Subject: sixty reconnaissance aircraft a year

Hello,

Our survey and border teams need a hand-launched reconnaissance flying wing with a steerable daylight camera. Two people carry it in a pickup and one throws it. We would buy about 60 a year.

It flies by itself out to 15 km and back, and stays up for at least 45 minutes. Payload is 0.5 kg, including the camera and its mount. With the standard camera we want a take-off mass of 2.5 kg. Span may be up to 2.2 m, but no piece may be longer than 1 m when packed, and one person should have it ready in ten minutes. The camera must look anywhere from straight down to level ahead, and hold its picture in banks of 40°.

There is no strip where we work, only small clearings. It must touch down at no more than 5 m/s, and the camera must not take the landing. Losing the main battery in flight must not cost us the aircraft. It will lie in wet grass, fly in light rain, and work in air of up to 35 °C.

Our chargers and field supplies are for four-cell 14.8 V packs, and the drive may draw 500 W at its peak.

We are aiming at a price of about €8,000 per aircraft with camera, and no more than €30,000 for tooling altogether. How and where you make it is up to you.

Regards,
Field equipment purchasing

**Design reasoning**

I start with the heaviest case, full payload. My mass estimate by groups is 647 g for the centre body, 740 for the wings, 44 for the elevons, 105 for fins and joiner, 260 for the drive, 620 for the battery, 165 for camera and blister, 140 for electronics and 120 for the recovery gear: 2.84 kg. Camera and mount take about 0.2 kg of the 0.5 kg payload, so full payload adds 0.3 kg and makes 3.14 kg, or 31 N. I design the wing for 4 g.

**Coming down on its back**

With 0.38 m² of wing and a lift coefficient near 0.85, the stall at full payload is about 12.5 m/s. A belly landing would be more than twice as fast as the 5 m/s allowed, so it lands by parachute. A 1.25 m annular canopy with a drag coefficient of 2.2 gives √(2 × 31 / (1.225 × 2.2 × 1.23)) = 4.3 m/s.

If it hung upright, it would land on its fins and then on the camera, whose window stands some 47 mm below the belly. I therefore hang the aircraft upside down. The parachute bay opens in the belly, the harness pulls on the belly side, and the smooth upper shell meets the grass. All hatches are in the belly too, so the top needs no openings for service.

At an opening shock of 10 g the two front harness lugs carry about 135 N each. They are 3 mm aluminium, 12 mm wide round a 5 mm eye with eased edges: 135 / 19 mm² = 7 MPa. They ring the joiner's sleeve, so the load bypasses the thin shell.

A micro servo swings a 21 mm arm off a keeper on the hatch. The spring behind the hatch pushes with 9 N; with friction of 0.3 the arm needs 9 × 0.3 × 0.021 = 0.06 N m, and the servo is rated at 0.2. The airflow throws the hatch back, and two plywood forks on it lift the pack out of the bay.

**Keeping the weight forward**

A tailless aircraft has little room for balance errors. I estimate the neutral point at 148 mm behind the leading edge and the balance at 131. A pusher propeller would be easy to throw past, but moving the 158 g motor to the trailing edge shifts the balance by 158 × 390 / 2840 = 22 mm, past the neutral point. So the propeller pulls from a boom at the nose.

The battery, 148 × 53 × 36 mm, lies across the body against a plywood buffer. Laid lengthwise, its centre would move 47.5 mm aft and cost 10 of my 17 mm. The electronics lie beside it, and the elevons, far aft, are cedar. The motor mount is brass, since weight there is useful.

The motor is a 22 × 80 mm outrunner in a boom only 25 mm thick. Little air passes it, so the boom is aluminium, reamed to 22.2 mm, and serves as its heat sink. The 244 mm propeller needs 0.29 N m for an estimated 19 N of static thrust; the motor gives 0.2 N m rated and 0.33 peak. A throw at 10 m/s is below the stall, but 19 N / 3.14 kg = 6 m/s² makes up the difference in under a second; how far the aircraft sinks meanwhile is to be tested. Two finger pockets against the main frame take the throw. Hands there are 24 cm behind the propeller, so the autopilot locks the motor until it has felt a push of over 2 g, has counted 0.2 s from the end of the push and then still reads at least 7 m/s over the ground, which wind can't feign in a held aircraft. By then the aircraft is at least 7 × 0.2 = 1.4 m away. After a failed throw the motor must not run on in the grass, so it is locked again once airspeed and ground speed have both stayed under 5 m/s for a second. From the parachute's release on, it allows only the parking of the blades.

The blades fold. The controller brakes the shaft and, by a magnet and sensor on its rear end, parks the blades level, clear of the ground.

**Wings that come off**

A one-piece wing breaks the 1 m limit. Split at the centre line, each half would measure 1.08 m corner to corner. I split it 188 mm out on each side, which leaves wings of 0.89 m and a 376 mm centre body.

One carbon tube, 12 × 10 × 700 mm, joins them. At 4 g each half carries 62 N, of which some 47 N acts outside the seam at about 0.34 m: 16 N m. The tube's section modulus is 88 mm³, so it sees about 180 MPa; carbon tube with most of its fibres lengthwise stands 500 or more, and the order must ask for that. Where the sleeve ends the moment is 9 N m; spar caps of 3 × 1 mm carbon, 17 mm apart, then carry about 180 MPa. A 4 mm pin 100 mm behind the tube sets the incidence, a printed lock clicks, and the electrical plug mates as the wing slides on.

Each elevon has its own servo. At 30 m/s the hinge moment is about 550 Pa × 0.013 m² × 0.034 m × 0.25 = 0.06 N m. Arm and horn are both 14 mm, so the servo sees the same, against 0.3 N m rated. The fins are held by nylon screws, meant to shear before the body breaks.

**Skins at sixty a year**

Laminated sandwich skins would be lighter, but they take hours of hand work per aircraft. Injection tools for wings this long would use up the tooling money. The price therefore decides for ASA sheet formed in hollow tools and trimmed on a router, 0.9 mm thick in the centre and 1.0 mm in the wings, the thinnest our forming holds. It costs mass: over 0.76 m² of surface, each tenth of a millimetre is about 80 g.

Inside, frames and loaded ribs are 3 mm birch plywood, cut by laser and slotted together, so they need no jig for each joint. Lightly loaded wing ribs are rigid PVC foam, which must be routed, since a laser would release acid fumes. Sills, sockets and the blister are printed, which needs no tools. Boom, mount, collar and nut are turned, the propeller yoke is milled, and the camera mount is bent sheet. Motors, servos, radios, camera, packs and parachute are bought.

**A steady picture**

Roll and pitch each have a direct-drive motor rated at 0.03 N m. The camera's 45 g sits 7.5 mm to one side of the roll axis and the pitch motor's 21 g sits 16 mm to the other, so they nearly cancel. The lens sits where the axes cross, behind a dome about the same point. Four dampers of 1 N/mm under 0.13 kg give √(4000 / 0.13) / 2π = 28 Hz, far below the propeller's 100 to 205 Hz. Flexible circuits run through the motors' hollow shafts.

**Wiring, assembly and service**

The main pack feeds the motor through a removable arming plug. Autopilot and latch run from a 5 V rail with two converters, since the failure of a single one could let 3 kg fall without a parachute. One draws from the main pack and gives 5.2 V; the other draws from a small backup pack and gives 5.0 V, so it steps in only when the first fails. Each feeds the rail through an electronic fuse that lets nothing back and opens above 5.5 V. The three motor leads run along a slot in the buffer and into the boom. Neighbouring board sockets differ in their number of poles.

The plywood skeleton is bonded round the centre sleeve, then into the upper shell, and the lower shell closes it. Motor, boards and camera go in afterwards through the nose and belly, and come out the same way. In the field one fits joiner, fins, wings, battery and propeller, and the arming plug last.

**Check against the email**

- Take-off mass 2.5 kg: missed, at about 2.8 kg. The formed skins are the main cause. Would the buyer accept that, or pay for laminated skins?
- Payload 0.5 kg: missed. Wing and parachute are sized for it, but the 0.3 kg beyond the camera has no mount of its own. Its place near the camera, its hold against the parachute's opening shock and a way to reach it have to be worked out, then tested in flight. Carried at the camera's place, it moves the balance to 136.5 mm, and the stability margin falls from 7 to just under 5% of the mean chord.
- 45 minutes: to be tested. The pack holds 98 Wh; with 80% used, 12 W for electronics and a drive efficiency of 55%, it needs a lift-to-drag ratio of about 10 at 18 m/s, and 11 at full payload.
- 15 km: 30 km takes 28 minutes at that speed. The radio link is to be tested, and so is the autopilot's flying of the whole route.
- Throw by one person: to be tested at full payload, since it leaves the hand below the stall. The motor lock is to be tested before that, without blades.
- Span: met, 2.0 m of 2.2. Longest piece: met, 0.89 m of 1. Ten minutes: to be tested.
- Banks of 40°: met in part. The roll axis works to ±45° and keeps the picture level, but without a yaw axis the picture still swings with the aircraft's heading. Will that do for the buyer, or is a yaw motor needed?
- Straight down to level: missed in part. The camera turns just 90° from the airframe, so when the nose stands up in cruise, it falls short of straight down by that angle, and when the nose drops in a glide, short of level. Its pitch range and stops must reach further at both ends. Above about 18° below level it looks through the propeller. Level pictures need the propeller parked in a glide; can the buyer's teams work that way? The dome also rules out a thermal camera.
- Touchdown: met by calculation at full payload, 4.3 m/s and 4.5 in air of 35 °C, with the camera on top. The parachute's opening is to be tested. Each 10 m of height means 10 / 4.3 = 2.3 s of drift with the wind, so the height and place of release for a small clearing have to be worked out.
- Loss of the main battery: to be tested. The backup pack keeps autopilot and latch alive, so the parachute can open, but the elevons lose their supply and the blades aren't parked. The autopilot must then open it at once. A blade that points down would meet the ground first, so a way to park the blades from the backup pack has to be found. If one 5 V converter fails, the other carries autopilot and latch. The backup pack can do so for about 20 minutes: 2.2 Wh × 0.8 / 5 W, an estimate, = 0.35 h. If only a converter has failed, the autopilot therefore turns home as soon as that pack has to step in, and opens the parachute before it is empty.
- Rain and wet grass: missed. The service hatches have foam seals and the air holes hoods, but the parachute hatch, the motor's vents and the arm slots in the servo covers are not sealed. The motor therefore has potted windings and a coated core and magnets, and its sensor is potted too; the bearings are a standard size and are changed when they run rough. After landing the open bay faces the sky, and rain can reach the electronics past the latch arm and through the harness notches. Seals that let the arm swing and the cords pull free have to be worked out. The servos, whose slots face the sky too, need sealed cases or a boot round each arm. Bay, motor and servos are then to be tested.
- 35 °C: I expect the motor's case near 90 °C in a climb; to be tested. The boom takes that heat to its ASA socket and the glue there, which can soften; both may need a more heat-proof material. How long the motor may give 0.29 N m, above its rating, is to be worked out too.
- 14.8 V and 500 W: met. The drive and its pack take 34 A at peak, but a full pack's 16.8 V would make that 571 W, so the controller limits the power to 500 W: 500 / 16.8 = 30 A on a full pack. The two-cell backup pack needs a charger of its own; a small one that runs on a 14.8 V pack comes with the aircraft.
- Price and tooling: not costed. Quotes for the six forming tools, the bought parts and the labour are needed before release. Formed skins, laser-cut plywood and printed fittings serve it.

**Still open**

Before release the aircraft needs the payload mount, the sealed bay and servos, the wider camera pitch, a way to park the blades from the backup pack, the quotes and the buyer's three answers. The model below has neither the mount nor the seals of bay and servos, nor that pitch range, nor that way to park the blades.

design.py (build123d, millimetres) builds the pieces and their assembly, and ends with product, the parts list, where each made piece names the folder of its shop programs. Its other words: bodies: what moves as one, the first standing still; joins: how the copies of a body hold; joints: a tree, each at 0 in the pose drawn; loops: pins that close a linkage; cables: drawn only; order: each copy with the way it comes from, and how far; show: about six seconds of the product at work; yearly: how many are made in a year; spec: the ratings, loads, sizes and flows of such a product; drives: what moves each axis; tools: tool points with their payload; balances: it walks, flies, swims or balances. Part 1 of 4:

FILE: design.py
"""Hand-launched reconnaissance flying wing.

X runs aft from the centre of the leading edge, Y to the right, Z up from the root chord.
Left-hand pieces are mirror images of right-hand ones; flat pieces serve on both sides.
"""
import functools
import math
from bisect import bisect

from build123d import *


# ---------------------------------------------------------------- wing form
# y, leading edge x, trailing edge x, thickness, camber, drop of the leading edge (2 deg of washout at the tip)
PLANFORM = [
    (0, 0, 361, 58, 4.5, 0),
    (95, 9, 352, 53, 4.5, 0),
    (188, 23, 333, 42, 4.3, 0),
    (270, 43, 305, 30, 3.7, 0),
    (350, 67, 268, 21.5, 3, 0.2),
    (440, 97, 251, 16.6, 2.5, 0.6),
    (540, 132, 262, 14.4, 2.2, 1.1),
    (1000, 292, 395, 9.6, 1.5, 3.6),
]
TAPER_Y, TIP_Y = PLANFORM[-2][0], PLANFORM[-1][0]  # straight taper between these
SEAM_Y, SEAM_GAP = 188, 0.3
WALL, WING_WALL = 0.9, 1.0
EDGE = 0.6  # half the thickness of the trailing edge
RIM = 0.08  # half the bond line between upper and lower skin
BOND = 0.18  # bond line between a skin and what lies inside it
INSET, WING_INSET = WALL + BOND, WING_WALL + BOND
SNUG, SEATED = WALL + 0.06, WALL + 0.14  # on an edge, and on a small foot
BEAD = 0.3  # broad faces touch at one end, and open by this much for a bead of thickened epoxy
SHRINK = 0.006
PLY = 3
SLOT = PLY + 0.1
WEB = 6  # wood left round a lightening hole
SEAM_TAPE, SEAM_TAPE_T, SEAM_FOLD = 9, 0.3, (1.6, 2.2)  # inside the leading edge: how far aft it laps, and where its fold lies

# ---------------------------------------------------------------- centre structure
SOCKET_X, SOCKET_W, SOCKET_GAP, SOCKET_KEY = 8, 120, (16, 18), (3.4, 4)  # its gap clears the shells; the key is wide and long
NOSE_FRAME_X, MAIN_FRAME_X, REAR_FRAME_X, TAIL_FRAME_X = 31.5, 144.5, 251.5, 324
TAIL_RIB_Y = 12
BAY_Y = 90  # half the clear width between the bay ribs
END_Y = SEAM_Y - PLY
LAP_Z = 2  # where frames and ribs halve into each other
DECK_Z, TRAY_Z = 9, 20  # undersides
TENON = 20
CAMERA_TENON_X, SIDE_TENON_X, TRAY_TENON_X = 175, 109, 88
JOINER_X, JOINER_Z, JOINER_D, JOINER_L, SLEEVE_D = 132, 2, 12, 700, 14
PIN_X, PIN_D, PIN_L, PIN_OUT, PIN_NOSE, DOUBLER_D = 232, 4, 24, 16, 5, 14
PLUG_X, PLUG_W, PLUG_H, PLUG_L = 92, 20, 9, 10
HARNESS_EYE, HARNESS_EYE_D, HARNESS_EASE, HARNESS_TONGUE, HARNESS_BELLY = (120, -28), 5, 1, 12, -17

# ---------------------------------------------------------------- belly openings (x0, x1, y0, y1)
BATTERY_OPENING = (37.5, 135, -86, 86)
SIDE_OPENING = (44, 128, 101, 179)  # the electrics lie beside the battery, for the balance
CHUTE_OPENING = (REAR_FRAME_X, TAIL_FRAME_X - PLY / 2, -BAY_Y, BAY_Y)  # flush with the walls of the bay
GRIP_OPENING, GRIP_WALL, GRIP_TOP = (148, 168, 52, 84), 2, -2  # two fingers of each hand push on the main frame
OPENING_R, HATCH_GAP = 1.6, 0.7
SIDE_X, SIDE_Y = (SIDE_OPENING[0] + SIDE_OPENING[1]) / 2, (SIDE_OPENING[2] + SIDE_OPENING[3]) / 2
SILL_LAND, SILL_LIP, SILL_T = 3.8, 3.5, 2
SEAL_T, SEAL_FREE, SEAL_INSET = 0.7, 1, (0.9, 3.1)
BOSS_INSET, BOSS_D, BOSS_H, BOSS_PLAY, WASHER_RECESS = 7, 7.6, 4.5, 0.08, (5.6, 0.8)
AIR_HOLES, AIR_D, HOOD, HOOD_WALL, HOOD_DAM = {1: [(64, 158), (110, 154)], -1: [(76, -120), (110, -154)]}, 12, (20, 18, 7.5), 1.2, 1.5  # inlet, outlet
CORD_NOTCH, CORD_EYES, CORD_D = (245, 256, 82, 86), [(30, 0), (38, 0)], 2
PITOT_AT, PITOT_D, PITOT_H, PITOT_L = (32, 140), 8.2, 19, 64  # its tube reaches out ahead of the wing, beside the slipstream
BATTEN_AT = {"battery": (52, 68, -16.6), "parachute": (255, 80, -11)}  # x, half the length, top

# ---------------------------------------------------------------- fittings on top
LAMP_AT = (152, 40)
VENT_AT = {-1: (47, -197), 1: (109, 432)}
ANTENNA_Y, ANTENNA_CHORD, ANTENNA_L, ANTENNA_D = -912, 0.12, 85, 2.5
FITTING_D = 4.2
LOCK_X, LOCK_Z, LOCK_T, LOCK_L, LOCK_W = 167, 7.5, 3, 50, 30
LOCK_TONGUE, LOCK_LEG, LOCK_SLIT, LOCK_BARB = 14, 4, 1.5, 1.4
LOCK_LEG_H, LOCK_PLAY = 6.5, 0.4
BUTTON_Y, BUTTON_W = 196.5, 8

# ---------------------------------------------------------------- wing structure
SPAR_CHORD, CAP_T, SPAR_TENON = 0.27, 1, 12
INNER_RIB_Y, SLEEVE_RIB_Y, JOINER_BLOCK_L, JOINER_BLOCK_X = 270, 348.5, 20, 143
LEAD_D, LEAD_U, COAX_Y, COAX_AHEAD = 5, -38, 232, 10  # ways for the servo's lead, and for the antenna's through the spar and ahead of it
HINGE_CHORD, ELEVON_Y, ELEVON_L, ELEVON_GAP, ELEVON_THROW = 0.72, 552, 380, 0.4, 20
END_GAP = 1
REAR_SPAR_U = -6  # u runs aft from the hinge line, v along it outward
BLEND_RIB_V, SERVO_RIB_V, MIDDLE_RIB_V, OUTER_RIB_V = -135, -62, 130, 255
TAPE_W, TAPE_T = 12, 0.3
SERVO_SIZE, SERVO_U, SERVO_V, SERVO_Z = (30, 28, 10), -38.2, -2, -4
SERVO_AXIS_U, SERVO_LUGS, SERVO_LUG_T = -46, [(-36, -20), (-19.5, 2)], 1.5
SERVO_OPENING = (-54, -15, -58, 27)
SERVO_PLUG, SERVO_PLUG_AT, SERVO_PLUG_ROOM = (9, 5.2), (LEAD_U, -45, -6), (-21, -26)
COVER_Z, COVER_T, COVER_SCREWS = -9.7, 0.8, [(-25, -52), (-36, 22.5)]
LINK_V, ARM_L, ARM_T, CLEVIS_PIN_D = 15, 14, 2, 1.5
HORN_U, HORN_TAB, HORN_FLOOR, HORN_SLOT = 1, (4, 17), 2, 2.5  # its tab, from front to back, ends 2 under the top of the elevon

# ---------------------------------------------------------------- fins
FIN_Y = SEAM_Y - PLY / 2
FIN_FRONT = [(245, -12), (263, -41), (281, -65), (304, -87), (329, -104), (358, -115), (387, -120)]
FIN_TIP = [(395, -118), (397, -111)]
FIN_HEEL = [(351, -18), (344, -6), (334, -1)]
FIN_ROUND = 1
FIN_TONGUE = (259, 298, 5, 0.5)  # x0, x1 and the heights there
FIN_BOLTS, FIN_HOLE_D, FIN_HEAD_ROOM = [(266, -2), (284, -2)], 3.2, 6.4  # nylon screws, which shear before the body breaks
HEIGHT = -FIN_FRONT[-1][1]

# ---------------------------------------------------------------- nose: lengths run forward from the leading edge
DOWNTHRUST, PROP_ANGLE, PROP_D = 2.5, 34, 244
BOOM_D, BOOM_WALL, BOOM_FRONT, BOOM_L = 25, 1, 76, 103
COWL_D, COWL_L, COWL_HOLE_AT, COWL_HOLE_D = 26, 38, 50, 2  # the thicker front of the boom
BOOM_VENT = (54, 4, 62, 1.6)  # centre and radius of its wide and its narrow end
MOUNT_FLANGE, MOUNT_SPIGOT, MOUNT_CHAMFER, MOUNT_BORE, MOUNT_SINK = 4, 7, 1.5, 6, 6
MOTOR_D, MOTOR_L, MOTOR_PCD, SHAFT_D = 22, 80, 15, 4
MOTOR_FACE = BOOM_FRONT - MOUNT_SPIGOT
BOOM_BORE, BORE_LEAD = MOTOR_D + 0.2, 1  # reamed close round the motor's case, so that the boom is its heat sink
PARK_MAGNET, PARK_SENSOR = (4, 2), (11, 5)  # on the rear end of the shaft
MOUNT_SCREW_AT, MOUNT_SCREW_CLEAR = BOOM_FRONT - MOUNT_SPIGOT / 2, 2.7
MOTOR_BOLT_CLEAR, MOTOR_BOLT_HEAD = 2.4, 4.4
COLLAR_AT, COLLAR_D, COLLAR_L, COLLAR_BORE_L, STUD_L, STUD_PLAIN, SET_SCREW_AT = 81, 14, 8.5, 6.5, 12.5, 6, 3.2
YOKE_AT = COLLAR_AT + COLLAR_L
YOKE_L, YOKE_W, YOKE_T, YOKE_CORNER, YOKE_BORE, HINGE_CLEAR_D = 31, 12, 8, 2.5, 4.1, 3.1
FORK_W, FORK_DEPTH, FORK_FLOOR, FORK_CORNER = 6.3, 7, 6, 2.1
HINGE_R, HINGE_Z, ROOT_R, BLADE_PITCH, BLADE_FOLD, HEEL_R = 12, 3.3, 3.4, 150, 55, 5
DRIVE_PINS, DRIVE_PIN_D, DRIVE_PIN_L = [(3, 3), (-3, -3)], 2, 6
DRIVE_HOLE_D, DRIVE_HOLE_L = 2.1, 4
BLADE = [(15, 6, 5), (21, 7, 3.6), (30, 12, 2.6), (42, 17, 2.2), (56, 19, 1.9), (72, 18, 1.6), (90, 15, 1.3), (106, 11, 1), (117, 7.5, 0.8), (PROP_D / 2, 4.5, 0.7)]  # radius, chord, thickness
NUT_D, NUT_L, NUT_COLLAR, NUT_TIP_D, NUT_THREAD_L, NUT_DRILL_L = 8, 11, 4, 3, 5.6, 6.7
NUT_BAR_AT, NUT_BAR_D = 9, 1.5

# ---------------------------------------------------------------- camera mount
GIMBAL_X, GIMBAL_Z = 190, -35.5
GIMBAL_MOTOR_D, GIMBAL_MOTOR_L, GIMBAL_BOLT, GIMBAL_BORE, GIMBAL_LEG, LINK_WAIST = 22, 12, 6, 4, 20, 12
CAMERA_BOX, CAMERA_SCREWS, LENS_D, LENS_L = (-13, 13, -21.5, 6.5, -14, 13), [(-6, -1.5), (6, -1.5)], 12, 3
CRADLE_T, CRADLE_Y, CRADLE_REACH = 1.5, 8.5, -6.5
LINK_T, LINK_X = 2, 22
LINK_Y = CRADLE_Y + CRADLE_T + GIMBAL_MOTOR_L
BRACKET_X = LINK_X + LINK_T + GIMBAL_MOTOR_L
DAMPER_D, DAMPER_H, DAMPER_WALL, DAMPER_THREAD_L = 10, 8, 0.8, 4.5  # 1 N/mm each: 28 Hz under the camera and 41 under the autopilot, against 100 to 205 of the propeller
BRACKET_TOP = DECK_Z - DAMPER_H - GIMBAL_Z
BRACKET_PLATE, BRACKET_CORNER = (-28, 28, 32), 12
ROLL_STOP = (20, -6)  # a screw that the link meets beyond each end of the working range, so that it can't wind up its circuits
EAR, LINK_EARS, CRADLE_EARS = (4, 23, 2), [180], [80, -125]  # root radius, length, tip radius; the cradle's ears stop on the link
SWAY_TONGUE, SWAY_GAP, SWAY_WALL, SWAY_RIM = (18.5, 6), 2.5, 1.6, -15  # the bracket's tongue, long and wide, hangs free in a pocket of the blister
GIMBAL_DAMPERS = [(-22, -15), (-22, 15), (16, -27.5), (16, 27.5)]
BLISTER_R, BLISTER_STRAIGHT, BLISTER_WALL, BLISTER_DRAFT, FLANGE_T = 35, 12, 1.2, 3, 1.5
WINDOW_R, WINDOW_T, WINDOW_RIM, WINDOW_TILT = 33, 1, 6, 45  # a dome about the crossing of the axes; its rim lies 6 short of a hemisphere
BLISTER_X = GIMBAL_X + BLISTER_STRAIGHT / 2
RING_Z, RING_OUT, RING_IN, GASKET_T = -26.5, (95, 86, 26), (78, 66, 18), 1
GASKET_FREE, GASKET_SPACER_D = 1.5, 5  # squeezed by a third, down to the spacers
RING_SCREWS, RING_SCREW_CLEAR = [(x, y) for x in (-17, 17) for y in (-38, 38)], 2.5

# ---------------------------------------------------------------- parachute bay
LATCH_X, LATCH_Z, LATCH_L, LATCH_BODY, LATCH_EARS = 243.5, -10, 21, (12, -5.5, 17.5, -5, 16), (-10, 22)
LATCH_PLATE, LATCH_PLATE_T, LATCH_PLATE_BOLTS = (-19, 6, -28.5, 28.5), 2, [(-14.5, -24), (-14.5, 24)]
LATCH_HUB, LATCH_TIP, LATCH_BOLTS = 6, 2.3, [(-2.7, 0), (2.7, 0)]
KEEPER_X, KEEPER_W, KEEPER_TOP, SPINE_H = (256.6, 266, 269), 12, -5, 5
SPRING_X, SPRING_D, SPRING_WIRE, SPRING_L, SPRING_FREE, SEAT_DEPTH = 263, 8, 0.7, 17, 36, 11
SHROUD, SHROUD_WALL, SHROUD_ROOF = (REAR_FRAME_X + PLY / 2, 271, -23, 8), 1.2, 1.5  # keeps the cloth out of the latch
EJECTOR_Y, EJECTOR_X, EJECTOR_LIMB = 45, (272, 314, 320), 4  # tip, throat and back
HATCH_LEAF, HATCH_LEAF_W, HATCH_LEAF_T, KNUCKLE_R = 10, 30, 0.8, 1.5
HATCH_SWING = 186.5  # until the hatch lies on the trailing edge
CHUTE_ROOM, CHUTE_PLAY, CHUTE_TRAVEL = 1.5, 0.3, 70  # round the pack toward the body, and toward what carries it

# ---------------------------------------------------------------- electrics
# The aircraft balances near x = 131, and near 136.5 with its full payload: 7 and 5 % of the mean chord ahead of the neutral point at 148.
BATTERY, STRAP_W, BUFFER, BUFFER_SLOT = (53, 148, 36), 20, (6, 146, -13.5, 19), (-5, 10)  # buffer: thick, wide, and its two heights
BATTERY_FRONT = NOSE_FRAME_X + PLY / 2 + BUFFER[0]
BATTERY_X, BATTERY_TRAY_X, STRAP_X = BATTERY_FRONT + BATTERY[0] / 2, (52, 122), 70
STOP_SIZE, STOP_Y = (8, 30, 12), 56  # the trim blocks are as large: laid ahead of the pack, they move the balance 2 aft
BACKUP, BACKUP_AT = (45, 11, 16), (73, -82.5)
XT60, XT30, PLUG_GRIP = (16, 8), (10, 5.2), 0.01
BATTERY_PLUG_AT, BACKUP_PLUG_AT = (111, -10, -8), (122, -8, -12)  # behind the pack; their leads let them come 35 out of the belly, to be parted with two hands
CLIP_Y, CLIP_L, CLIP_WALL, CLIP_BARB = -8, 10, 1.2, 0.5
TRAY, TRAY_T, TRAY_DAMPERS = (60, 66), 1.2, [(x, y) for x in (-26, 26) for y in (-28, 28)]
PCB_T, PCB_CORNER, STANDOFF_H, SPACER_H = 1.6, 2, 6, 6
AUTOPILOT, AUTOPILOT_HOLES = (44, 60), [(x, y) for x in (-15.25, 15.25) for y in (-15.25, 15.25)]
POWER_BOARD, POWER_Y, POWER_HOLES = (60, 44), 127, [(x, y) for x in (-26, 26) for y in (-18, 18)]
ARMING_AT, ARMING_HOLE, ARMING_H, ARMING_SEAL, ARMING_SQUEEZE = (10, 0), 21, 13, (28, 3), 1.2
WIRE_PADS = {"battery -": (8, -17), "battery +": (18, -17), "controller +": (24, 4), "controller -": (24, 12)}  # y outward
WIRE_HOLE, XT60_PITCH, XT60_HOLE = 3, 7.2, 4.5
ARMING_PINS = [(ARMING_AT[0], ARMING_AT[1] + way * XT60_PITCH / 2) for way in (-1, 1)]
ESC, ESC_AT, MR60, MR60_CORNER = (52, 23, 9), (82, 163), (21, 8), 2
GNSS_AT, RADIO, RADIO_Y = (200, -54), (40, 24, 6), 13


# ================================================================ the wing's surface
def solve(f, lo, hi):
    """Where f, which rises from lo to hi, passes zero."""
    for _ in range(26):
        lo, hi = (lo, (lo + hi) / 2) if f((lo + hi) / 2) > 0 else ((lo + hi) / 2, hi)
    return (lo + hi) / 2


def steps(a, b, count, power=1):
    return [a + (b - a) * (k / count) ** power for k in range(count + 1)]


@functools.cache
def fair_slopes(column):
    """Slopes of a batten through one column of the planform: level at the centre line, straight along the taper."""
    widths = [b[0] - a[0] for a, b in zip(PLANFORM, PLANFORM[1:])]
    rates = [(b[column] - a[column]) / w for a, b, w in zip(PLANFORM, PLANFORM[1:], widths)]
    slopes = [0, *rates[1:], rates[-1]]
    for k in list(range(1, len(PLANFORM) - 2)) * 20:
        left, right = widths[k - 1], widths[k]
        slopes[k] = (right * (3 * rates[k - 1] - slopes[k - 1]) + left * (3 * rates[k] - slopes[k + 1])) / (2 * (left + right))
    return slopes


@functools.cache
def station(y):
    """Leading edge, trailing edge, thickness, camber and drop at y."""
    k = min(bisect([row[0] for row in PLANFORM], abs(y)), len(PLANFORM) - 1)
    a, b = PLANFORM[k - 1], PLANFORM[k]
    width = b[0] - a[0]
    t = (abs(y) - a[0]) / width
    return [(1 - t) ** 2 * ((1 + 2 * t) * a[c] + t * width * fair_slopes(c)[k - 1])
            + t * t * ((3 - 2 * t) * b[c] + (t - 1) * width * fair_slopes(c)[k]) for c in range(1, 6)]


def contour(s, y, face):
    """x and z on the upper (1) or lower (-1) face, at s squared of the chord: NACA four-digit thickness on a reflexed mean line."""
    nose, tail, thick, camber, drop = station(y)
    c = s * s
    half = 5 * thick * (0.2969 * s - 0.126 * c - 0.3516 * c**2 + 0.2843 * c**3 - 0.1036 * c**4) + EDGE * c
    return nose + (tail - nose) * c, face * half + (1 - c) * (camber * c * (0.85 - c) / 0.1155 - drop)


def skin_point(s, y, face, depth=0):
    """The same, depth under the surface."""
    x, z = contour(s, y, face)
    if not depth:
        return x, z
    (x0, z0), (x1, z1) = contour(s - 1e-4, y, face), contour(s + 1e-4, y, face)
    (xa, za), (xb, zb) = contour(s, y - 0.5, face), contour(s, y + 0.5, face)
    run = face * math.hypot(x1 - x0, z1 - z0)
    out_x, out_z = (z0 - z1) / run, (x1 - x0) / run
    depth *= math.hypot(1, out_x * (xb - xa) + out_z * (zb - za))
    return x - out_x * depth, z - out_z * depth


def skin_z(x, y, face, depth=0):
    return skin_point(solve(lambda s: skin_point(s, y, face, depth)[0] - x, 0, 1), y, face, depth)[1]


def chord_x(share, y):
    return contour(math.sqrt(share), y, 1)[0]


def on_skin(x, y, face, along=(1, 0)):
    """The tangent plane of the outer surface, z outward."""
    point = lambda dx, dy: Vector(x + dx, y + dy, skin_z(x + dx, y + dy, face))
    normal = (point(1, 0) - point(-1, 0)).cross(point(0, 1) - point(0, -1)).normalized() * face
    way = Vector(*along)
    return Plane(point(0, 0), way - normal * way.dot(normal), normal).location


def rim_s(y, face, depth=0):
    """Where a skin's face leaves the bond line at the nose."""
    return solve(lambda s: face * (skin_point(s, y, face, depth)[1] + station(y)[4]) - RIM, 0, 0.2)


def skin_curve(y, face, depth, s0, s1):
    points = [(x, y, z) for x, z in (skin_point(s, y, face, depth) for s in steps(s0, s1, 24))]
    return Edge.make_spline(points, parameters=steps(0, 1, 24))


def skin_section(y, face):
    """One skin cut along the airflow. Its inner face is scarfed where the two skins meet at the tail."""
    outer = skin_curve(y, face, 0, rim_s(y, face), 1)
    wall = WING_WALL if abs(y) > SEAM_Y else WALL
    scarf = solve(lambda s: RIM - face * skin_point(s, y, face, wall)[1], 0.8, 1)
    inner = skin_curve(y, face, wall, rim_s(y, face, wall), scarf)
    tail = (station(y)[1], y, face * RIM)
    return Wire([outer, Edge.make_line(outer @ 1, tail), Edge.make_line(tail, inner @ 1), inner, Edge.make_line(inner @ 0, outer @ 0)])


CENTRE_YS = steps(SEAM_GAP - SEAM_Y, SEAM_Y - SEAM_GAP, 14)
WING_YS = steps(SEAM_Y + SEAM_GAP, TIP_Y, 30)


@functools.cache
def centre_skin(face):
    return Solid.make_loft([skin_section(y, face) for y in CENTRE_YS])


@functools.cache
def wing_skin(face):
    return Solid.make_loft([skin_section(y, face) for y in WING_YS])


# ================================================================ places
def taper_line(share):
    """A point and the sweep of the straight line at one share of the chord."""
    return chord_x(share, ELEVON_Y), math.atan2(chord_x(share, TIP_Y) - chord_x(share, TAPER_Y), TIP_Y - TAPER_Y)


HINGE_X, HINGE_SWEEP = taper_line(HINGE_CHORD)
SPAR_X, SPAR_SWEEP = taper_line(SPAR_CHORD)


def hinge_plan(u, v):
    return HINGE_X + u * math.cos(HINGE_SWEEP) + v * math.sin(HINGE_SWEEP), ELEVON_Y - u * math.sin(HINGE_SWEEP) + v * math.cos(HINGE_SWEEP)


def hinge_z(u, v, face, depth=0):
    """Height of the skin over the hinge line."""
    return skin_z(*hinge_plan(u, v), face, depth) - skin_z(*hinge_plan(0, v), 1)


def hinge_place(side):
    """u, v and height at the inner end of the elevon's hinge; on the left, y runs inward."""
    a, b = (Vector(x, side * y, skin_z(x, y, 1)) for x, y in (hinge_plan(0, 0), hinge_plan(0, ELEVON_L)))
    aft = Vector(math.cos(HINGE_SWEEP), -side * math.sin(HINGE_SWEEP))
    return Plane(a, aft, aft.cross((b - a) * side)).location


def tail_u(v):
    return solve(lambda u: hinge_plan(u, v)[0] - station(hinge_plan(u, v)[1])[1], 0, 80)


def spar_x(y):
    return SPAR_X + (y - ELEVON_Y) * math.tan(SPAR_SWEEP)


class Web:
    """An upright sheet on a line in plan. Its own x runs along that line, its own y is up."""

    def __init__(self, x, y, heading, inset=WING_INSET):
        self.x, self.y, self.dx, self.dy, self.inset = x, y, math.cos(heading), math.sin(heading), inset

    def place(self, side=1):
        return Plane((self.x, side * self.y, 0), (self.dx, side * self.dy, 0), (side * self.dy, -self.dx, 0)).location

    def edge(self, t, face):
        """How far the square-cut edge may reach toward that skin."""
        return face * min(face * skin_z(self.x + t * self.dx + k * self.dy, self.y + t * self.dy - k * self.dx, face, self.inset) for k in (-PLY / 2, PLY / 2))

    def depth(self, t):
        return self.edge(t, 1) - self.edge(t, -1)

    def tail(self, start):
        return solve(lambda t: 2.5 - self.depth(t), start, start + 400)

    def outline(self, t0, t1, power=1):
        top, bottom = (Edge.make_spline([(t, self.edge(t, face)) for t in steps(t0, t1, 20, power)]) for face in (1, -1))
        return Face(between(bottom, top))

    def full_chord(self, start=None):
        middle = chord_x(0.3, self.y)
        return self.outline(start or solve(lambda t: self.depth(t) - 4, 0, middle), self.tail(middle), 2)

    def window(self, t0, t1, web=WEB, top=99):
        corners = [(t0, self.edge(t0, -1) + web), (t1, self.edge(t1, -1) + web), (t1, min(self.edge(t1, 1) - web, top)), (t0, min(self.edge(t0, 1) - web, top))]
        hole = Face(Wire.make_polygon(corners))
        return hole.fillet_2d(2.5, hole.vertices())


def rib(y, inset=INSET):
    return Web(0, y, 0, WING_INSET if y > SEAM_Y else inset)


def frame(x, inset=INSET):
    return Web(x, 0, math.pi / 2, inset)


def hinge_rib(v):
    return Web(*hinge_plan(0, v), -HINGE_SWEEP)


SPAR = Web(spar_x(SEAM_Y + 0.6), SEAM_Y + 0.6, math.pi / 2 - SPAR_SWEEP)
SPAR_L = (TIP_Y - PLY - 0.5 - SPAR.y) / SPAR.dy
SPAR_ROOT = (SEAM_Y + PLY - SPAR.y + PLY / 2 * SPAR.dx) / SPAR.dy  # where its shoulders stand on the root rib
REAR_SPAR = Web(*hinge_plan(REAR_SPAR_U, 0), math.pi / 2 - HINGE_SWEEP)
BOOM = Rot(0, -90 - DOWNTHRUST, 0)  # z forward along the shaft, x up


def patch(x0, x1, y0, y1, radius=0):
    """A rectangle between four sides, with round corners."""
    face = Face(Wire.make_polygon([(x0, y0), (x1, y0), (x1, y1), (x0, y1)]))
    return face.fillet_2d(radius, face.vertices()) if radius else face


def block(x0, x1, y0, y1, z0, z1):
    return Solid.make_box(x1 - x0, y1 - y0, z1 - z0, Plane((x0, y0, z0)))


def mortise(x, z, length, height):
    return patch(x - length / 2 - 0.05, x + length / 2 + 0.05, z - height / 2 - 0.05, z + height / 2 + 0.05)


def teardrop(wide, length, narrow):
    """Two radii, length apart along x, and their tangents."""
    lean = (wide - narrow) / length
    rise = math.sqrt(1 - lean * lean)
    a, b = Vector(wide * lean, -wide * rise), Vector(length + narrow * lean, -narrow * rise)
    c, d = Vector(b.X, -b.Y), Vector(a.X, -a.Y)
    return Face(Wire([Edge.make_line(a, b), Edge.make_three_point_arc(b, (length + narrow, 0), c), Edge.make_line(c, d), Edge.make_three_point_arc(d, (-wide, 0), a)]))


def holes(points, diameter):
    return [Face(Wire.make_circle(diameter / 2, Plane((x, y, 0)))) for x, y in points]


def sheet(outline, cutouts=(), tenons=(), thickness=PLY):
    """A flat piece, centred on its plane."""
    with BuildPart() as part:
        with BuildSketch() as sketch:
            add([outline, *tenons])
            if cutouts:
                add(list(cutouts), mode=Mode.SUBTRACT)
        extrude(sketch.sketch, amount=thickness / 2, both=True)
    return part.part


def turned(profile):
    """A round piece from its (radius, z) outline."""
    with BuildPart() as part:
        with BuildSketch(Plane.XZ) as sketch:
            add(Face(Wire.make_polygon(profile)))
        revolve(sketch.sketch, Axis.Z)
    return part.part


def tube(outer, inner, length, start=0):
    return turned([(inner / 2, start), (outer / 2, start), (outer / 2, start + length), (inner / 2, start + length)])


def between(one, other):
    """Two edges that run the same way, closed at both ends."""
    return Wire([one, Edge.make_line(one @ 1, other @ 1), other, Edge.make_line(other @ 0, one @ 0)])


def along_skin(x0, x1, y, face, depth, count=6, power=1):
    return Edge.make_spline([(x, y, skin_z(x, y, face, depth)) for x in steps(x0, x1, count, power)], parameters=steps(0, 1, count))


def filling(x0, x1, y, depth):
    """The room between the skins, cut along the airflow."""
    return between(*(along_skin(x0, x1, y, face, depth) for face in (1, -1)))


def lining(opening, radius, near, far):
    """What lies over a rectangle of the belly, between two depths."""
    x0, x1, y0, y1 = grown(opening, 1)
    layer = Solid.make_loft([between(*(along_skin(x0, x1, y, -1, depth, 10, 1.4) for depth in (near, far))) for y in steps(y0, y1, 8)])
    return layer & Solid.extrude(patch(*opening, radius).moved(Pos(0, 0, -50)), (0, 0, 100))


def grown(opening, by):
    return [edge + way * by for edge, way in zip(opening, (-1, 1, -1, 1))]


def left_hand(piece):
    with BuildPart() as part:
        add(piece.mirror(Plane.XZ))
    return part.part


# ================================================================ shells, skins and hatches
def flipped(opening):
    return opening[0], opening[1], -opening[3], -opening[2]


def boom_notch(face):
    """The plan of the gap that the boom needs in a shell."""
    radius, points = BOOM_D / 2 + 0.3, []
    for angle in steps(0.15, math.pi - 0.15, 10):
        y, z = radius * math.cos(angle), face * radius * math.sin(angle)
        points.append((solve(lambda x: face * (skin_z(x, y, face, WALL) - z - x * math.tan(math.radians(DOWNTHRUST))), 0, 40) + 0.3, y))
    arc = Edge.make_spline([(-4, radius + 0.3), *points, (-4, -radius - 0.3)])
    return Face(Wire([arc, Edge.make_line(arc @ 1, arc @ 0)]))


def belly_openings():
    fin = (FIN_TONGUE[0] - 1, FIN_TONGUE[1] + 1, END_Y - 0.6, SEAM_Y + 5)
    openings = (BATTERY_OPENING, SIDE_OPENING, flipped(SIDE_OPENING), CHUTE_OPENING, GRIP_OPENING, flipped(GRIP_OPENING), fin, flipped(fin))
    return [*[patch(*opening, OPENING_R) for opening in openings], ring_outline(RING_IN).moved(Pos(BLISTER_X, 0))]


def belly_cutouts():
    """The harness leaves the parachute's bay by a notch at each side; its lugs stand out through slots, which the glue seals."""
    lug = (HARNESS_EYE[0] - HARNESS_TONGUE / 2 - 1.5, HARNESS_EYE[0] + HARNESS_TONGUE / 2 + 1.5, BAY_Y + PLY - 0.3, BAY_Y + 2 * PLY + 0.3)
    return [boom_notch(-1), *belly_openings(), *[patch(*opening, OPENING_R) for slot in (CORD_NOTCH, lug) for opening in (slot, flipped(slot))]]


def ring_outline(size):
    return patch(-size[0] / 2, size[0] / 2, -size[1] / 2, size[1] / 2, size[2])


def trimmed(skin, cutouts, drilled=()):
    """A skin less its routed openings, and less holes (place, diameter) square to its surface."""
    with BuildPart() as part:
        add(skin)
        for cutout in cutouts:
            extrude(cutout, amount=50, both=True, mode=Mode.SUBTRACT)
        for place, diameter in drilled:
            with Locations(place):
                Cylinder(diameter / 2, 5, mode=Mode.SUBTRACT)
    return part.part


LAMP = on_skin(*LAMP_AT, 1)
PITOT = on_skin(*PITOT_AT, -1)
VENTS = {side: on_skin(*at, 1) for side, at in VENT_AT.items()}
ANTENNA_SWEEP = taper_line(ANTENNA_CHORD)[1]
ANTENNA = on_skin(chord_x(ANTENNA_CHORD, ANTENNA_Y), ANTENNA_Y, 1, (math.sin(ANTENNA_SWEEP), -math.cos(ANTENNA_SWEEP)))
UPPER_HOLES = {0: [(LAMP, FITTING_D)], 1: [(VENTS[1], FITTING_D)], -1: [(VENTS[-1], FITTING_D), (ANTENNA, FITTING_D)]}


def make_upper_shell():
    return trimmed(centre_skin(1), [boom_notch(1)], UPPER_HOLES[0])


def make_lower_shell():
    return trimmed(centre_skin(-1), belly_cutouts(), [(PITOT, PITOT_D)])


def wing_cutouts(face):
    at_hinge = Pos(HINGE_X, ELEVON_Y) * Rot(0, 0, -math.degrees(HINGE_SWEEP))
    elevon = patch(-ELEVON_GAP if face > 0 else REAR_SPAR_U + PLY / 2, 50, -END_GAP, ELEVON_L + END_GAP, OPENING_R)
    if face < 0:
        return [elevon.moved(at_hinge), patch(*SERVO_OPENING, 3).moved(at_hinge)]
    button = patch(LOCK_X - LOCK_W / 2 - 0.5, LOCK_X + LOCK_W / 2 + 0.5, BUTTON_Y - BUTTON_W / 2 - 0.5, BUTTON_Y + BUTTON_W / 2 + 0.5, 2.5)
    return [elevon.moved(at_hinge), button]


def make_right_upper_skin():
    return trimmed(wing_skin(1), wing_cutouts(1), UPPER_HOLES[1])


def make_left_upper_skin():
    return trimmed(left_hand(trimmed(wing_skin(1), wing_cutouts(1))), [], UPPER_HOLES[-1])


def make_right_lower_skin():
    return trimmed(wing_skin(-1), wing_cutouts(-1))


def make_left_lower_skin():
    return left_hand(make_right_lower_skin())


def seam_tape(ys, wall):
    """Laid wet in the upper skin and cured as a lap, over which the lower skin closes. Thickened epoxy fills the nose ahead of its fold."""
    def section(y):
        nose = station(y)[0]
        (a, b), (c, d) = ([along_skin(nose + fold, nose + SEAM_TAPE, y, face, depth, 4, 1.5) for face in (1, -1)] for fold, depth in zip(SEAM_FOLD, (wall + RIM, wall + RIM + SEAM_TAPE_T)))
        return Wire([a, Edge.make_line(a @ 1, c @ 1), c, Edge.make_line(c @ 0, d @ 0), d, Edge.make_line(d @ 1, b @ 1), b, Edge.make_line(b @ 0, a @ 0)])
    return Solid.make_loft([section(y) for y in ys])


def hatch_screws(opening):
    x0, x1, y0, y1 = grown(opening, -BOSS_INSET)
    return [on_skin(x, y, -1) for y in (y0, y1) for x in (x0, x1)]


BATTERY_SCREWS = hatch_screws(BATTERY_OPENING)
SIDE_SCREWS = {1: hatch_screws(SIDE_OPENING), -1: hatch_screws(flipped(SIDE_OPENING))}
INSERTS = [place * Pos(0, 0, -WALL - BOSS_PLAY - recess) for places, recess in ((BATTERY_SCREWS, WASHER_RECESS[1]), (SIDE_SCREWS[1] + SIDE_SCREWS[-1], 0)) for place in places]
ARMING_MOUTH = on_skin(SIDE_X + ARMING_AT[0], POWER_Y + ARMING_AT[1], -1)
HOODS = {side: [on_skin(*at, -1, (way, 0)) for at, way in zip(AIR_HOLES[side], (1, -1))] for side in (1, -1)}  # they cool the motor controller and the radios
HATCH_HOLES = {
    "battery": [(place, 3.4) for place in BATTERY_SCREWS],
    "right": [*[(place, 3.4) for place in SIDE_SCREWS[1]], *[(place, AIR_D) for place in HOODS[1]], (ARMING_MOUTH, ARMING_HOLE)],
    "left": [*[(place, 3.4) for place in SIDE_SCREWS[-1]], *[(place, AIR_D) for place in HOODS[-1]]],
}


def hatch(opening, drilled=()):
    x0, x1, y0, y1 = opening
    with BuildPart() as part:
        add(centre_skin(-1))
        add(block(x0 + HATCH_GAP, x1 - HATCH_GAP, y0 + HATCH_GAP, y1 - HATCH_GAP, -50, 0), mode=Mode.INTERSECT)
    return trimmed(part.part, [], drilled)


def make_battery_hatch():
    return hatch(BATTERY_OPENING, HATCH_HOLES["battery"])


def make_right_hatch():
    return hatch(SIDE_OPENING, HATCH_HOLES["right"])


def make_left_hatch():
    return hatch(flipped(SIDE_OPENING), HATCH_HOLES["left"])


def make_parachute_hatch():
    return hatch(CHUTE_OPENING)


def sill(opening, recess=0):
    """A frame inside the shell. Its rebate takes the seal, and the hatch is screwed down on a boss in each corner."""
    reach = BOSS_INSET + BOSS_D / 2 - 1
    x0, x1, y0, y1 = opening
    with BuildPart() as part:
        add(lining(grown(opening, SILL_LAND), 3, SEATED, WALL + SILL_T))
        add(lining(opening, OPENING_R, 0, WALL + SEAL_T), mode=Mode.SUBTRACT)
        with BuildSketch() as window:
            add(patch(*grown(opening, -SILL_LIP)))
            with Locations(*[(x, y) for x in (x0, x1) for y in (y0, y1)]):
                RectangleRounded(2 * reach, 2 * reach, BOSS_D / 2 - 1, mode=Mode.SUBTRACT)
        extrude(window.sketch, amount=50, both=True, mode=Mode.SUBTRACT)
        down = (Align.CENTER, Align.CENTER, Align.MAX)
        with Locations(*[place * Pos(0, 0, -WALL - BOSS_PLAY) for place in hatch_screws(opening)]):
            Cylinder(BOSS_D / 2, BOSS_H + recess, align=down)
            Cylinder(2, BOSS_H + recess, align=down, mode=Mode.SUBTRACT)  # M3 heat-set insert
            if recess:
                Cylinder(WASHER_RECESS[0] / 2, recess, align=down, mode=Mode.SUBTRACT)
    return part.part


def make_battery_sill():
    return sill(BATTERY_OPENING, WASHER_RECESS[1])


def make_right_sill():
    return sill(SIDE_OPENING)


def make_left_sill():
    return left_hand(make_right_sill())


def hatch_seal(opening):
    """Foam tape, drawn at its free thickness."""
    with BuildPart() as part:
        add(lining(grown(opening, -SEAL_INSET[0]), 1, WALL + SEAL_T - SEAL_FREE, WALL + SEAL_T))
        extrude(patch(*grown(opening, -SEAL_INSET[1])), amount=50, both=True, mode=Mode.SUBTRACT)
    return part.part


def make_air_hood():
    """Roofs a hole against the rain when the aircraft lies on its back; a dam across its mouth turns the run-off."""
    length, width, height = HOOD
    x = length / 2
    with BuildPart() as part:
        with BuildSketch(Plane.XZ):
            Polygon((-x, 0), (x, 0), (x - height, height), (-x, height), align=None)
        extrude(amount=width / 2, both=True)
        with BuildSketch(Plane.XZ):
            back, roof = x - HOOD_WALL * math.sqrt(2), height - HOOD_WALL
            Polygon((HOOD_WALL - x, 0), (back, 0), (back - roof, roof), (-x, roof), (-x, HOOD_DAM), (HOOD_WALL - x, HOOD_DAM), align=None)
        extrude(amount=width / 2 - HOOD_WALL, both=True, mode=Mode.SUBTRACT)
    return part.part


def make_arming_seal():
    x, y = XT60[1] / 2 - ARMING_SQUEEZE, XT60[0] / 2 - ARMING_SQUEEZE
    return sheet(*holes([(0, 0)], ARMING_SEAL[0]), [patch(-x, x, -y, y)], thickness=ARMING_SEAL[1])


def make_right_grip():
    """A finger pocket for the throw, with its front wall on the main frame."""
    outside = grown(GRIP_OPENING, GRIP_WALL)
    with BuildPart() as part:
        extrude(patch(*outside, OPENING_R + GRIP_WALL).moved(Pos(0, 0, GRIP_TOP)), amount=25, dir=(0, 0, -1))
        extrude(patch(*GRIP_OPENING, OPENING_R).moved(Pos(0, 0, GRIP_TOP - 1.2)), amount=25, dir=(0, 0, -1), mode=Mode.SUBTRACT)
        add(lining(grown(outside, 1), 0, -12, SEATED), mode=Mode.SUBTRACT)
    return part.part


def make_left_grip():
    return left_hand(make_right_grip())


# ================================================================ centre structure
def boom_hole(x):
    """A little wider than the boom's bore, so that the motor's plug passes and the boom doesn't."""
    return holes([(0, x * math.tan(math.radians(DOWNTHRUST)))], BOOM_D - 2 * BOOM_WALL)


def make_boom_socket():
    """Fills the nose between both shells and the nose frame. The boom ends on its shoulder, and is clocked by its key."""
    end, bore = BOOM_FRONT - BOOM_L, BOOM_D / 2 + 0.1
    with BuildPart() as part:
        add(Solid.make_loft([filling(SOCKET_X, NOSE_FRAME_X - PLY / 2, y, INSET) for y in steps(-SOCKET_W / 2, SOCKET_W / 2, 4)]))
        add(turned([(0, end - 5), (BOOM_D / 2 - BOOM_WALL, end - 5), (BOOM_D / 2 - BOOM_WALL, end), (bore, end), (bore, 0), (0, 0)]).moved(BOOM), mode=Mode.SUBTRACT)
        extrude(patch(0, SOCKET_GAP[0], -SOCKET_GAP[1] / 2, SOCKET_GAP[1] / 2), amount=30, both=True, mode=Mode.SUBTRACT)
        key = SOCKET_KEY[0] / 2 - 0.15
        add(block(-key, key, BOOM_D / 2 - BOOM_WALL + 0.1, bore + 1, end - 1, end + SOCKET_KEY[1] - 2).moved(BOOM))
    return part.part


def make_nose_frame():
    return sheet(frame(NOSE_FRAME_X).outline(-BAY_Y, BAY_Y), boom_hole(NOSE_FRAME_X), [patch(-BAY_Y - PLY, BAY_Y + PLY, LAP_Z - 6, LAP_Z + 6)])


def make_battery_buffer():
    """The pack's whole front bears on it in a nose-in. The motor's leads lie in its slot, where nothing can pinch them."""
    thick, wide, low, high = BUFFER
    return sheet(patch(-wide / 2, wide / 2, low, high, 3), [*boom_hole(BATTERY_FRONT - thick / 2), patch(0, wide, *BUFFER_SLOT)], thickness=thick)


def cross_frame(x, windows, more=()):
    web = frame(x)
    laps = [patch(y - SLOT / 2, y + SLOT / 2, -50, LAP_Z) for y in (-BAY_Y - PLY / 2, BAY_Y + PLY / 2)]
    pairs = [web.window(*span) for a, b in windows for span in ((a, b), (-b, -a))]
    return sheet(web.outline(-END_Y, END_Y), [*laps, *pairs, *more], [patch(-SEAM_Y, SEAM_Y, LAP_Z - 4, LAP_Z + 4)])


def make_main_frame():
    return cross_frame(MAIN_FRAME_X, [(4, 42), (103, 174)])


def make_rear_frame():
    """The rear legs of the harness are tied through its eyes; the front legs pass under it."""
    ways = [patch(*sorted((side * CORD_NOTCH[2], side * CORD_NOTCH[3])), -50, LATCH_Z, 1) for side in (1, -1)]
    eyes = holes([(side * y, z) for y, z in CORD_EYES for side in (1, -1)], 3.5)
    return cross_frame(REAR_FRAME_X, [(101, 170)], [patch(-LATCH_L - 1, 5, -50, LATCH_Z + ARM_T + 1, 1), *ways, *eyes])


def make_tail_frame():
    """Closes the parachute's bay and backs the hatch's hinge."""
    return sheet(frame(TAIL_FRAME_X, SNUG).outline(-BAY_Y, BAY_Y))


def make_tail_rib():
    """Backs the hinge's fixed leaf, and the trailing edge where the open hatch lands."""
    web = rib(TAIL_RIB_Y, SEATED)
    return sheet(web.outline(TAIL_FRAME_X + PLY / 2, web.tail(TAIL_FRAME_X)))


def sleeve_hole():
    return holes([(JOINER_X, JOINER_Z)], SLEEVE_D + 0.1)


def make_bay_rib():
    web = rib(BAY_Y + PLY / 2)
    return sheet(web.full_chord(station(BAY_Y + PLY)[0] + SEAM_TAPE + 0.5), [
        *sleeve_hole(),
        mortise(NOSE_FRAME_X, LAP_Z, PLY, 12),
        mortise(TRAY_TENON_X, TRAY_Z + PLY / 2, 2 * TENON, PLY),
        *[mortise(x, DECK_Z + PLY / 2, TENON, PLY) for x in (CAMERA_TENON_X, SIDE_TENON_X)],
        *[patch(x - SLOT / 2, x + SLOT / 2, LAP_Z, 50) for x in (MAIN_FRAME_X, REAR_FRAME_X)],
        web.window(38, 54), web.window(88, 112, top=DECK_Z - 4), web.window(153, 196, top=DECK_Z - 3), web.window(203, 240, top=DECK_Z - 3),
    ])


def harness_lug():
    """Rings the sleeve, lies on the bay rib and butts on the main frame, so that the opening shock passes the shell by."""
    (x, z), half, ring, back = HARNESS_EYE, HARNESS_TONGUE / 2, SLEEVE_D / 2 + 4, MAIN_FRAME_X - PLY / 2
    with BuildSketch() as sketch:
        with BuildLine():
            Polyline((x - half, z), (x - half, HARNESS_BELLY), (JOINER_X - ring, JOINER_Z - 4), (JOINER_X - ring, JOINER_Z + ring), (back, JOINER_Z + ring),
                     (back, HARNESS_BELLY), (x + half, HARNESS_BELLY), (x + half, z))
            RadiusArc((x + half, z), (x - half, z), half)
        make_face()
        fillet([corner for corner in sketch.vertices() if corner.Y > z + 1], 3)
    return sheet(sketch.sketch.face(), [*sleeve_hole(), *holes([HARNESS_EYE], HARNESS_EYE_D)])


def make_harness_lug():
    with BuildPart() as part:
        add(harness_lug())
        chamfer(part.edges().filter_by(GeomType.CIRCLE).filter_by(lambda edge: abs(edge.radius - HARNESS_EYE_D / 2) < 0.01), HARNESS_EASE)
    return part.part


def seam_cutouts(web, barb=0):
    """What the end rib and the root rib have in common."""
    lock = patch(LOCK_X - LOCK_TONGUE / 2 - LOCK_PLAY, LOCK_X + LOCK_TONGUE / 2 + LOCK_PLAY, LOCK_Z - 2, LOCK_Z + LOCK_T + barb + 0.05)
    return [*sleeve_hole(), mortise(PLUG_X, JOINER_Z, PLUG_W, PLUG_H), lock, web.window(152, 220, top=LOCK_Z - 6)]


def fin_tongue(play=0):
    x0, x1, z0, z1 = FIN_TONGUE
    return Face(Wire.make_polygon([(x0 - play, -20), (x1 + play, -20), (x1 + play, z1 + play), (x0 - play, z0 + play)]))


def make_end_rib():
    web = rib(FIN_Y)
    return sheet(web.full_chord(), [
        *seam_cutouts(web),
        *holes([(PIN_X, JOINER_Z)], PIN_D + 0.2),
        *[mortise(x, LAP_Z, PLY, 8) for x in (MAIN_FRAME_X, REAR_FRAME_X)],
        mortise(SIDE_TENON_X, DECK_Z + PLY / 2, TENON, PLY),
        fin_tongue(0.1),
    ])


def make_pin_doubler():
    return sheet(*holes([(0, 0)], DOUBLER_D), holes([(0, 0)], PIN_D + 0.2))


def make_fin_cheek():
    return sheet(rib(FIN_Y - PLY).outline(REAR_FRAME_X + PLY / 2, FIN_TONGUE[1] + 10), holes(FIN_BOLTS, FIN_HOLE_D))


def tenon(x, y0, y1, length=TENON):
    return patch(x - length / 2, x + length / 2, y0, y1)


def make_battery_tray():
    half = BATTERY[1] / 2
    straps = [patch(STRAP_X - STRAP_W / 2 - 1, STRAP_X + STRAP_W / 2 + 1, y - 1.5, y + 1.5, 1) for y in (-half - 0.5, half + 0.5)]
    return sheet(patch(*BATTERY_TRAY_X, -BAY_Y, BAY_Y), straps, [tenon(TRAY_TENON_X, -BAY_Y - PLY, BAY_Y + PLY, 2 * TENON)])


def make_camera_deck():
    x, y = GNSS_AT
    return sheet(patch(160, REAR_FRAME_X - PLY / 2, -BAY_Y, BAY_Y), [
        *holes([(GIMBAL_X + x, y) for x, y in GIMBAL_DAMPERS], 3.4),
        *holes([(LATCH_X + x, y) for x, y in LATCH_PLATE_BOLTS], 3.4),
        patch(177, REAR_FRAME_X + 10, -16, LATCH_BODY[2] + 1, 5), patch(LATCH_X - 4, REAR_FRAME_X + 10, 0, LATCH_EARS[1] + 3, 2),  # the latch slides out forward
        patch(x - 9, x + 9, y - 9, y + 9, 2),  # the satellite receiver looks up through this
        patch(169, 241, 35, 81, 5), patch(169, 184, -81, -35, 5), patch(217, 241, -81, -35, 5),
    ], [tenon(CAMERA_TENON_X, -BAY_Y - PLY, BAY_Y + PLY)])


def side_deck(bolts, window):
    return sheet(patch(SIDE_X - 33, SIDE_X + 33, BAY_Y + PLY, SIDE_OPENING[3] - 1, 2), [*holes(bolts, 3.4), window], [tenon(SIDE_TENON_X, BAY_Y, SEAM_Y)])


def make_avionics_deck():
    return side_deck([(SIDE_X + x, SIDE_Y + y) for x, y in TRAY_DAMPERS], patch(SIDE_X - 19, SIDE_X + 19, 103, 165, 5))


def make_power_deck():
    return side_deck([(SIDE_X + x, POWER_Y + y) for x, y in POWER_HOLES], patch(SIDE_X - 19, SIDE_X + 19, 103, 144, 5))


def make_battery_stop():
    length, width, height = STOP_SIZE
    return sheet(patch(0, length, -width / 2, width / 2, 1), thickness=height)


def make_plug_clip():
    """Hangs from the battery tray, with a pair of springy jaws for each socket."""
    x, _, z = BATTERY_PLUG_AT
    with BuildPart() as part:
        with BuildSketch(Plane.XZ.offset(-CLIP_L)):
            add([patch(x - 7, x + 7, TRAY_Z - 2, TRAY_Z), patch(x - 1.5, x + 1.5, z + XT60[0] / 2 + 0.1, TRAY_Z)])
            for (x, _, z), (high, wide) in ((BATTERY_PLUG_AT, XT60), (BACKUP_PLUG_AT, XT30)):
                half, top, low = wide / 2 + 0.05, z + high / 2 + 0.05, z - high / 2 - 0.05
                jaw = [(half, top), (half, low), (half - CLIP_BARB, low - CLIP_BARB), (half + 0.4, low - 2), (half + CLIP_WALL, low - 2), (half + CLIP_WALL, top + 1.5)]
                add(Face(Wire.make_polygon([(x + a, b) for a, b in jaw] + [(x - a, b) for a, b in jaw[::-1]])))
            add(patch(BATTERY_PLUG_AT[0] + XT60[1] / 2 + 0.5, x, top, top + 1.5))
            add(patch(BATTERY_PLUG_AT[0] + XT60[1] / 2 + 0.5, x - half - 0.5, top, BATTERY_PLUG_AT[2] + XT60[0] / 2 + 1))
        extrude(amount=CLIP_L)
    return part.part

def fin_edge():
    """The edge that stands in the air, from the front of the root round to the heel."""
    front, tip, heel = FIN_FRONT, FIN_TIP, FIN_HEEL
    down = (Vector(*heel[0]) - Vector(*tip[1])).normalized()
    aft = Vector(1, 0)
    return [
        Edge.make_spline(front, [(Vector(*front[1]) - Vector(*front[0])).normalized(), aft]),
        Edge.make_spline([front[-1], *tip], [aft, down]),
        Edge.make_line(tip[1], heel[0]),
        Edge.make_spline(heel, [down, Vector(-1, 0.2)]),
    ]


def fin_outline():
    edge = fin_edge()
    belly = lambda x: (x, min(skin_z(x, y, -1) for y in (END_Y, SEAM_Y)) - 0.3)
    root = Edge.make_spline([FIN_HEEL[-1], *[belly(x) for x in steps(FIN_HEEL[-1][0] - 12, FIN_FRONT[0][0] + 12, 4)], FIN_FRONT[0]])
    with BuildSketch() as sketch:
        add([Face(Wire([*edge, root])), fin_tongue()])
    return sketch.sketch.face()


def make_fin():
    with BuildPart() as part:
        add(sheet(fin_outline(), holes(FIN_BOLTS, FIN_HOLE_D)))
        free = Wire(fin_edge())
        flat = lambda edge: Vector((edge @ 0.5).X, (edge @ 0.5).Y)
        fillet([e for e in part.edges() if abs((e @ 0.5).Z) > 1 and free.distance_to(flat(e)) < 0.01], FIN_ROUND)
    return part.part


# ================================================================ wing structure
def behind_spar_x(y):
    return spar_x(y) + PLY / 2 / SPAR.dy


def lead_x(y):
    """The servo's lead runs between spar and sleeve."""
    return (spar_x(y) + JOINER_X - SLEEVE_D / 2) / 2


def make_root_rib():
    y = SEAM_Y + PLY / 2
    legs = [mortise(LOCK_X + way * (LOCK_W / 2 + LOCK_SLIT + LOCK_LEG / 2), LOCK_Z + LOCK_LEG_H / 2, LOCK_LEG, LOCK_LEG_H) for way in (-1, 1)]
    spar = mortise(spar_x(y), JOINER_Z, PLY * (1 / SPAR.dy + math.tan(SPAR_SWEEP)), SPAR_TENON)
    return sheet(rib(y).full_chord(), [*seam_cutouts(rib(y), LOCK_BARB), *legs, spar, *holes([(PIN_X, JOINER_Z)], PIN_D + 0.1), *holes(FIN_BOLTS, FIN_HEAD_ROOM)])


def sleeve_carrier(y, window):
    """The corner of its front edge beds into the swept spar; epoxy fills the wedge beside it."""
    web = rib(y)
    return sheet(web.full_chord(behind_spar_x(y + PLY / 2) - 0.08), [*sleeve_hole(), *holes([(lead_x(y), JOINER_Z)], LEAD_D), web.window(*window, web=4.5)])


def make_inner_rib():
    return sleeve_carrier(INNER_RIB_Y, (148, 225))


def make_sleeve_rib():
    return sleeve_carrier(SLEEVE_RIB_Y, (150, 185))


def make_right_joiner_block():
    """Boxes the end of the sleeve to the spar and both skins, beside the sleeve rib."""
    end = SLEEVE_RIB_Y - PLY / 2
    with BuildPart() as part:
        add(Solid.make_loft([filling(behind_spar_x(y), JOINER_BLOCK_X, y, WING_INSET + bead) for y, bead in zip(steps(end - JOINER_BLOCK_L, end, 2), steps(BEAD, 0, 2))]))
        with BuildSketch(Plane.XZ.offset(-end)) as ways:
            add([*holes([(JOINER_X, JOINER_Z)], SLEEVE_D + 0.2), *holes([(lead_x(SLEEVE_RIB_Y), JOINER_Z)], LEAD_D)])
        extrude(ways.sketch, amount=2 * JOINER_BLOCK_L, both=True, mode=Mode.SUBTRACT)
    return part.part


def make_left_joiner_block():
    return left_hand(make_right_joiner_block())


def behind_spar(v):
    """u where a rib meets the spar's rear face."""
    clear = lambda u, k: hinge_plan(u, v + k)[0] - behind_spar_x(hinge_plan(u, v + k)[1])
    return solve(lambda u: min(clear(u, k) for k in (-PLY / 2, PLY / 2)), -100, 0)


def lead_z(v):
    return (hinge_rib(v).edge(LEAD_U, 1) + hinge_rib(v).edge(LEAD_U, -1)) / 2


def lead_rib(v):
    web = hinge_rib(v)
    return sheet(web.outline(behind_spar(v), web.tail(-20)), holes([(LEAD_U, lead_z(v))], LEAD_D))


def make_blend_rib():
    return lead_rib(BLEND_RIB_V)


def make_servo_rib():
    return lead_rib(SERVO_RIB_V)


def make_middle_rib():
    return sheet(hinge_rib(MIDDLE_RIB_V).outline(behind_spar(MIDDLE_RIB_V), REAR_SPAR_U - PLY / 2))


def make_outer_rib():
    return sheet(hinge_rib(OUTER_RIB_V).outline(behind_spar(OUTER_RIB_V), REAR_SPAR_U - PLY / 2))


CLOSING_V = (-END_GAP - PLY / 2, ELEVON_L + END_GAP + PLY / 2)


def make_inner_closing_rib():
    web = hinge_rib(CLOSING_V[0])
    return sheet(web.outline(REAR_SPAR_U + PLY / 2, web.tail(0)))


def make_outer_closing_rib():
    web = hinge_rib(CLOSING_V[1])
    return sheet(web.outline(behind_spar(CLOSING_V[1]), web.tail(0)))


def make_tip_rib():
    return sheet(rib(TIP_Y - PLY / 2).full_chord())


def spar_edge(face, under=0):
    """The spar fills the wing from skin to skin, from the root rib to the tip. Its bond line opens outward."""
    return Edge.make_spline([(t, SPAR.edge(t, face) - face * (under + BEAD * t / SPAR_L)) for t in steps(SPAR_ROOT, SPAR_L, 30, 1.3)])


def make_spar_web():
    tongue = patch(0, SPAR_ROOT + 1, JOINER_Z - SPAR_TENON / 2, JOINER_Z + SPAR_TENON / 2)
    return sheet(Face(between(spar_edge(-1, CAP_T), spar_edge(1, CAP_T))), holes([((COAX_Y - SPAR.y) / SPAR.dy, JOINER_Z)], LEAD_D), [tongue])


def spar_cap(face):
    """A straight strip, sprung to the edge of the web."""
    return sheet(Face(between(spar_edge(face), spar_edge(face, CAP_T))))


def make_rear_spar():
    return sheet(REAR_SPAR.outline(SERVO_RIB_V + PLY / 2, CLOSING_V[1] - PLY / 2))


def make_right_wing_lock():
    """A spring leaf between two legs. Its barb clicks behind the end rib; the button presses it free."""
    half, root, tip = LOCK_W / 2, SEAM_Y + LOCK_L, END_Y - 6
    outer = half + LOCK_SLIT + LOCK_LEG
    with BuildPart() as part:
        with BuildSketch():
            add([patch(-outer, outer, root, root + 8), *[patch(x, x + LOCK_LEG, SEAM_Y, root) for x in (-outer, outer - LOCK_LEG)]])
        extrude(amount=LOCK_LEG_H)
        with BuildSketch():
            add([patch(-half, half, BUTTON_Y - BUTTON_W / 2, root), patch(-LOCK_TONGUE / 2, LOCK_TONGUE / 2, tip, root)])
        extrude(amount=LOCK_T)
        with BuildSketch(Plane.YZ):
            Polygon((tip, LOCK_T), (END_Y - LOCK_PLAY, LOCK_T), (END_Y - LOCK_PLAY, LOCK_T + LOCK_BARB), (END_Y - 1.8, LOCK_T + LOCK_BARB), align=None)
        extrude(amount=LOCK_TONGUE / 2, both=True)
        with BuildSketch(Plane.XY.offset(LOCK_T)):
            add(patch(-half, half, BUTTON_Y - BUTTON_W / 2, BUTTON_Y + BUTTON_W / 2, 2))
        extrude(amount=15)
        split(bisect_by=Plane(Pos(-LOCK_X, 0, 0.8 - LOCK_Z) * on_skin(LOCK_X, BUTTON_Y, 1)), keep=Keep.BOTTOM)
    return part.part


def make_left_wing_lock():
    return left_hand(make_right_wing_lock())
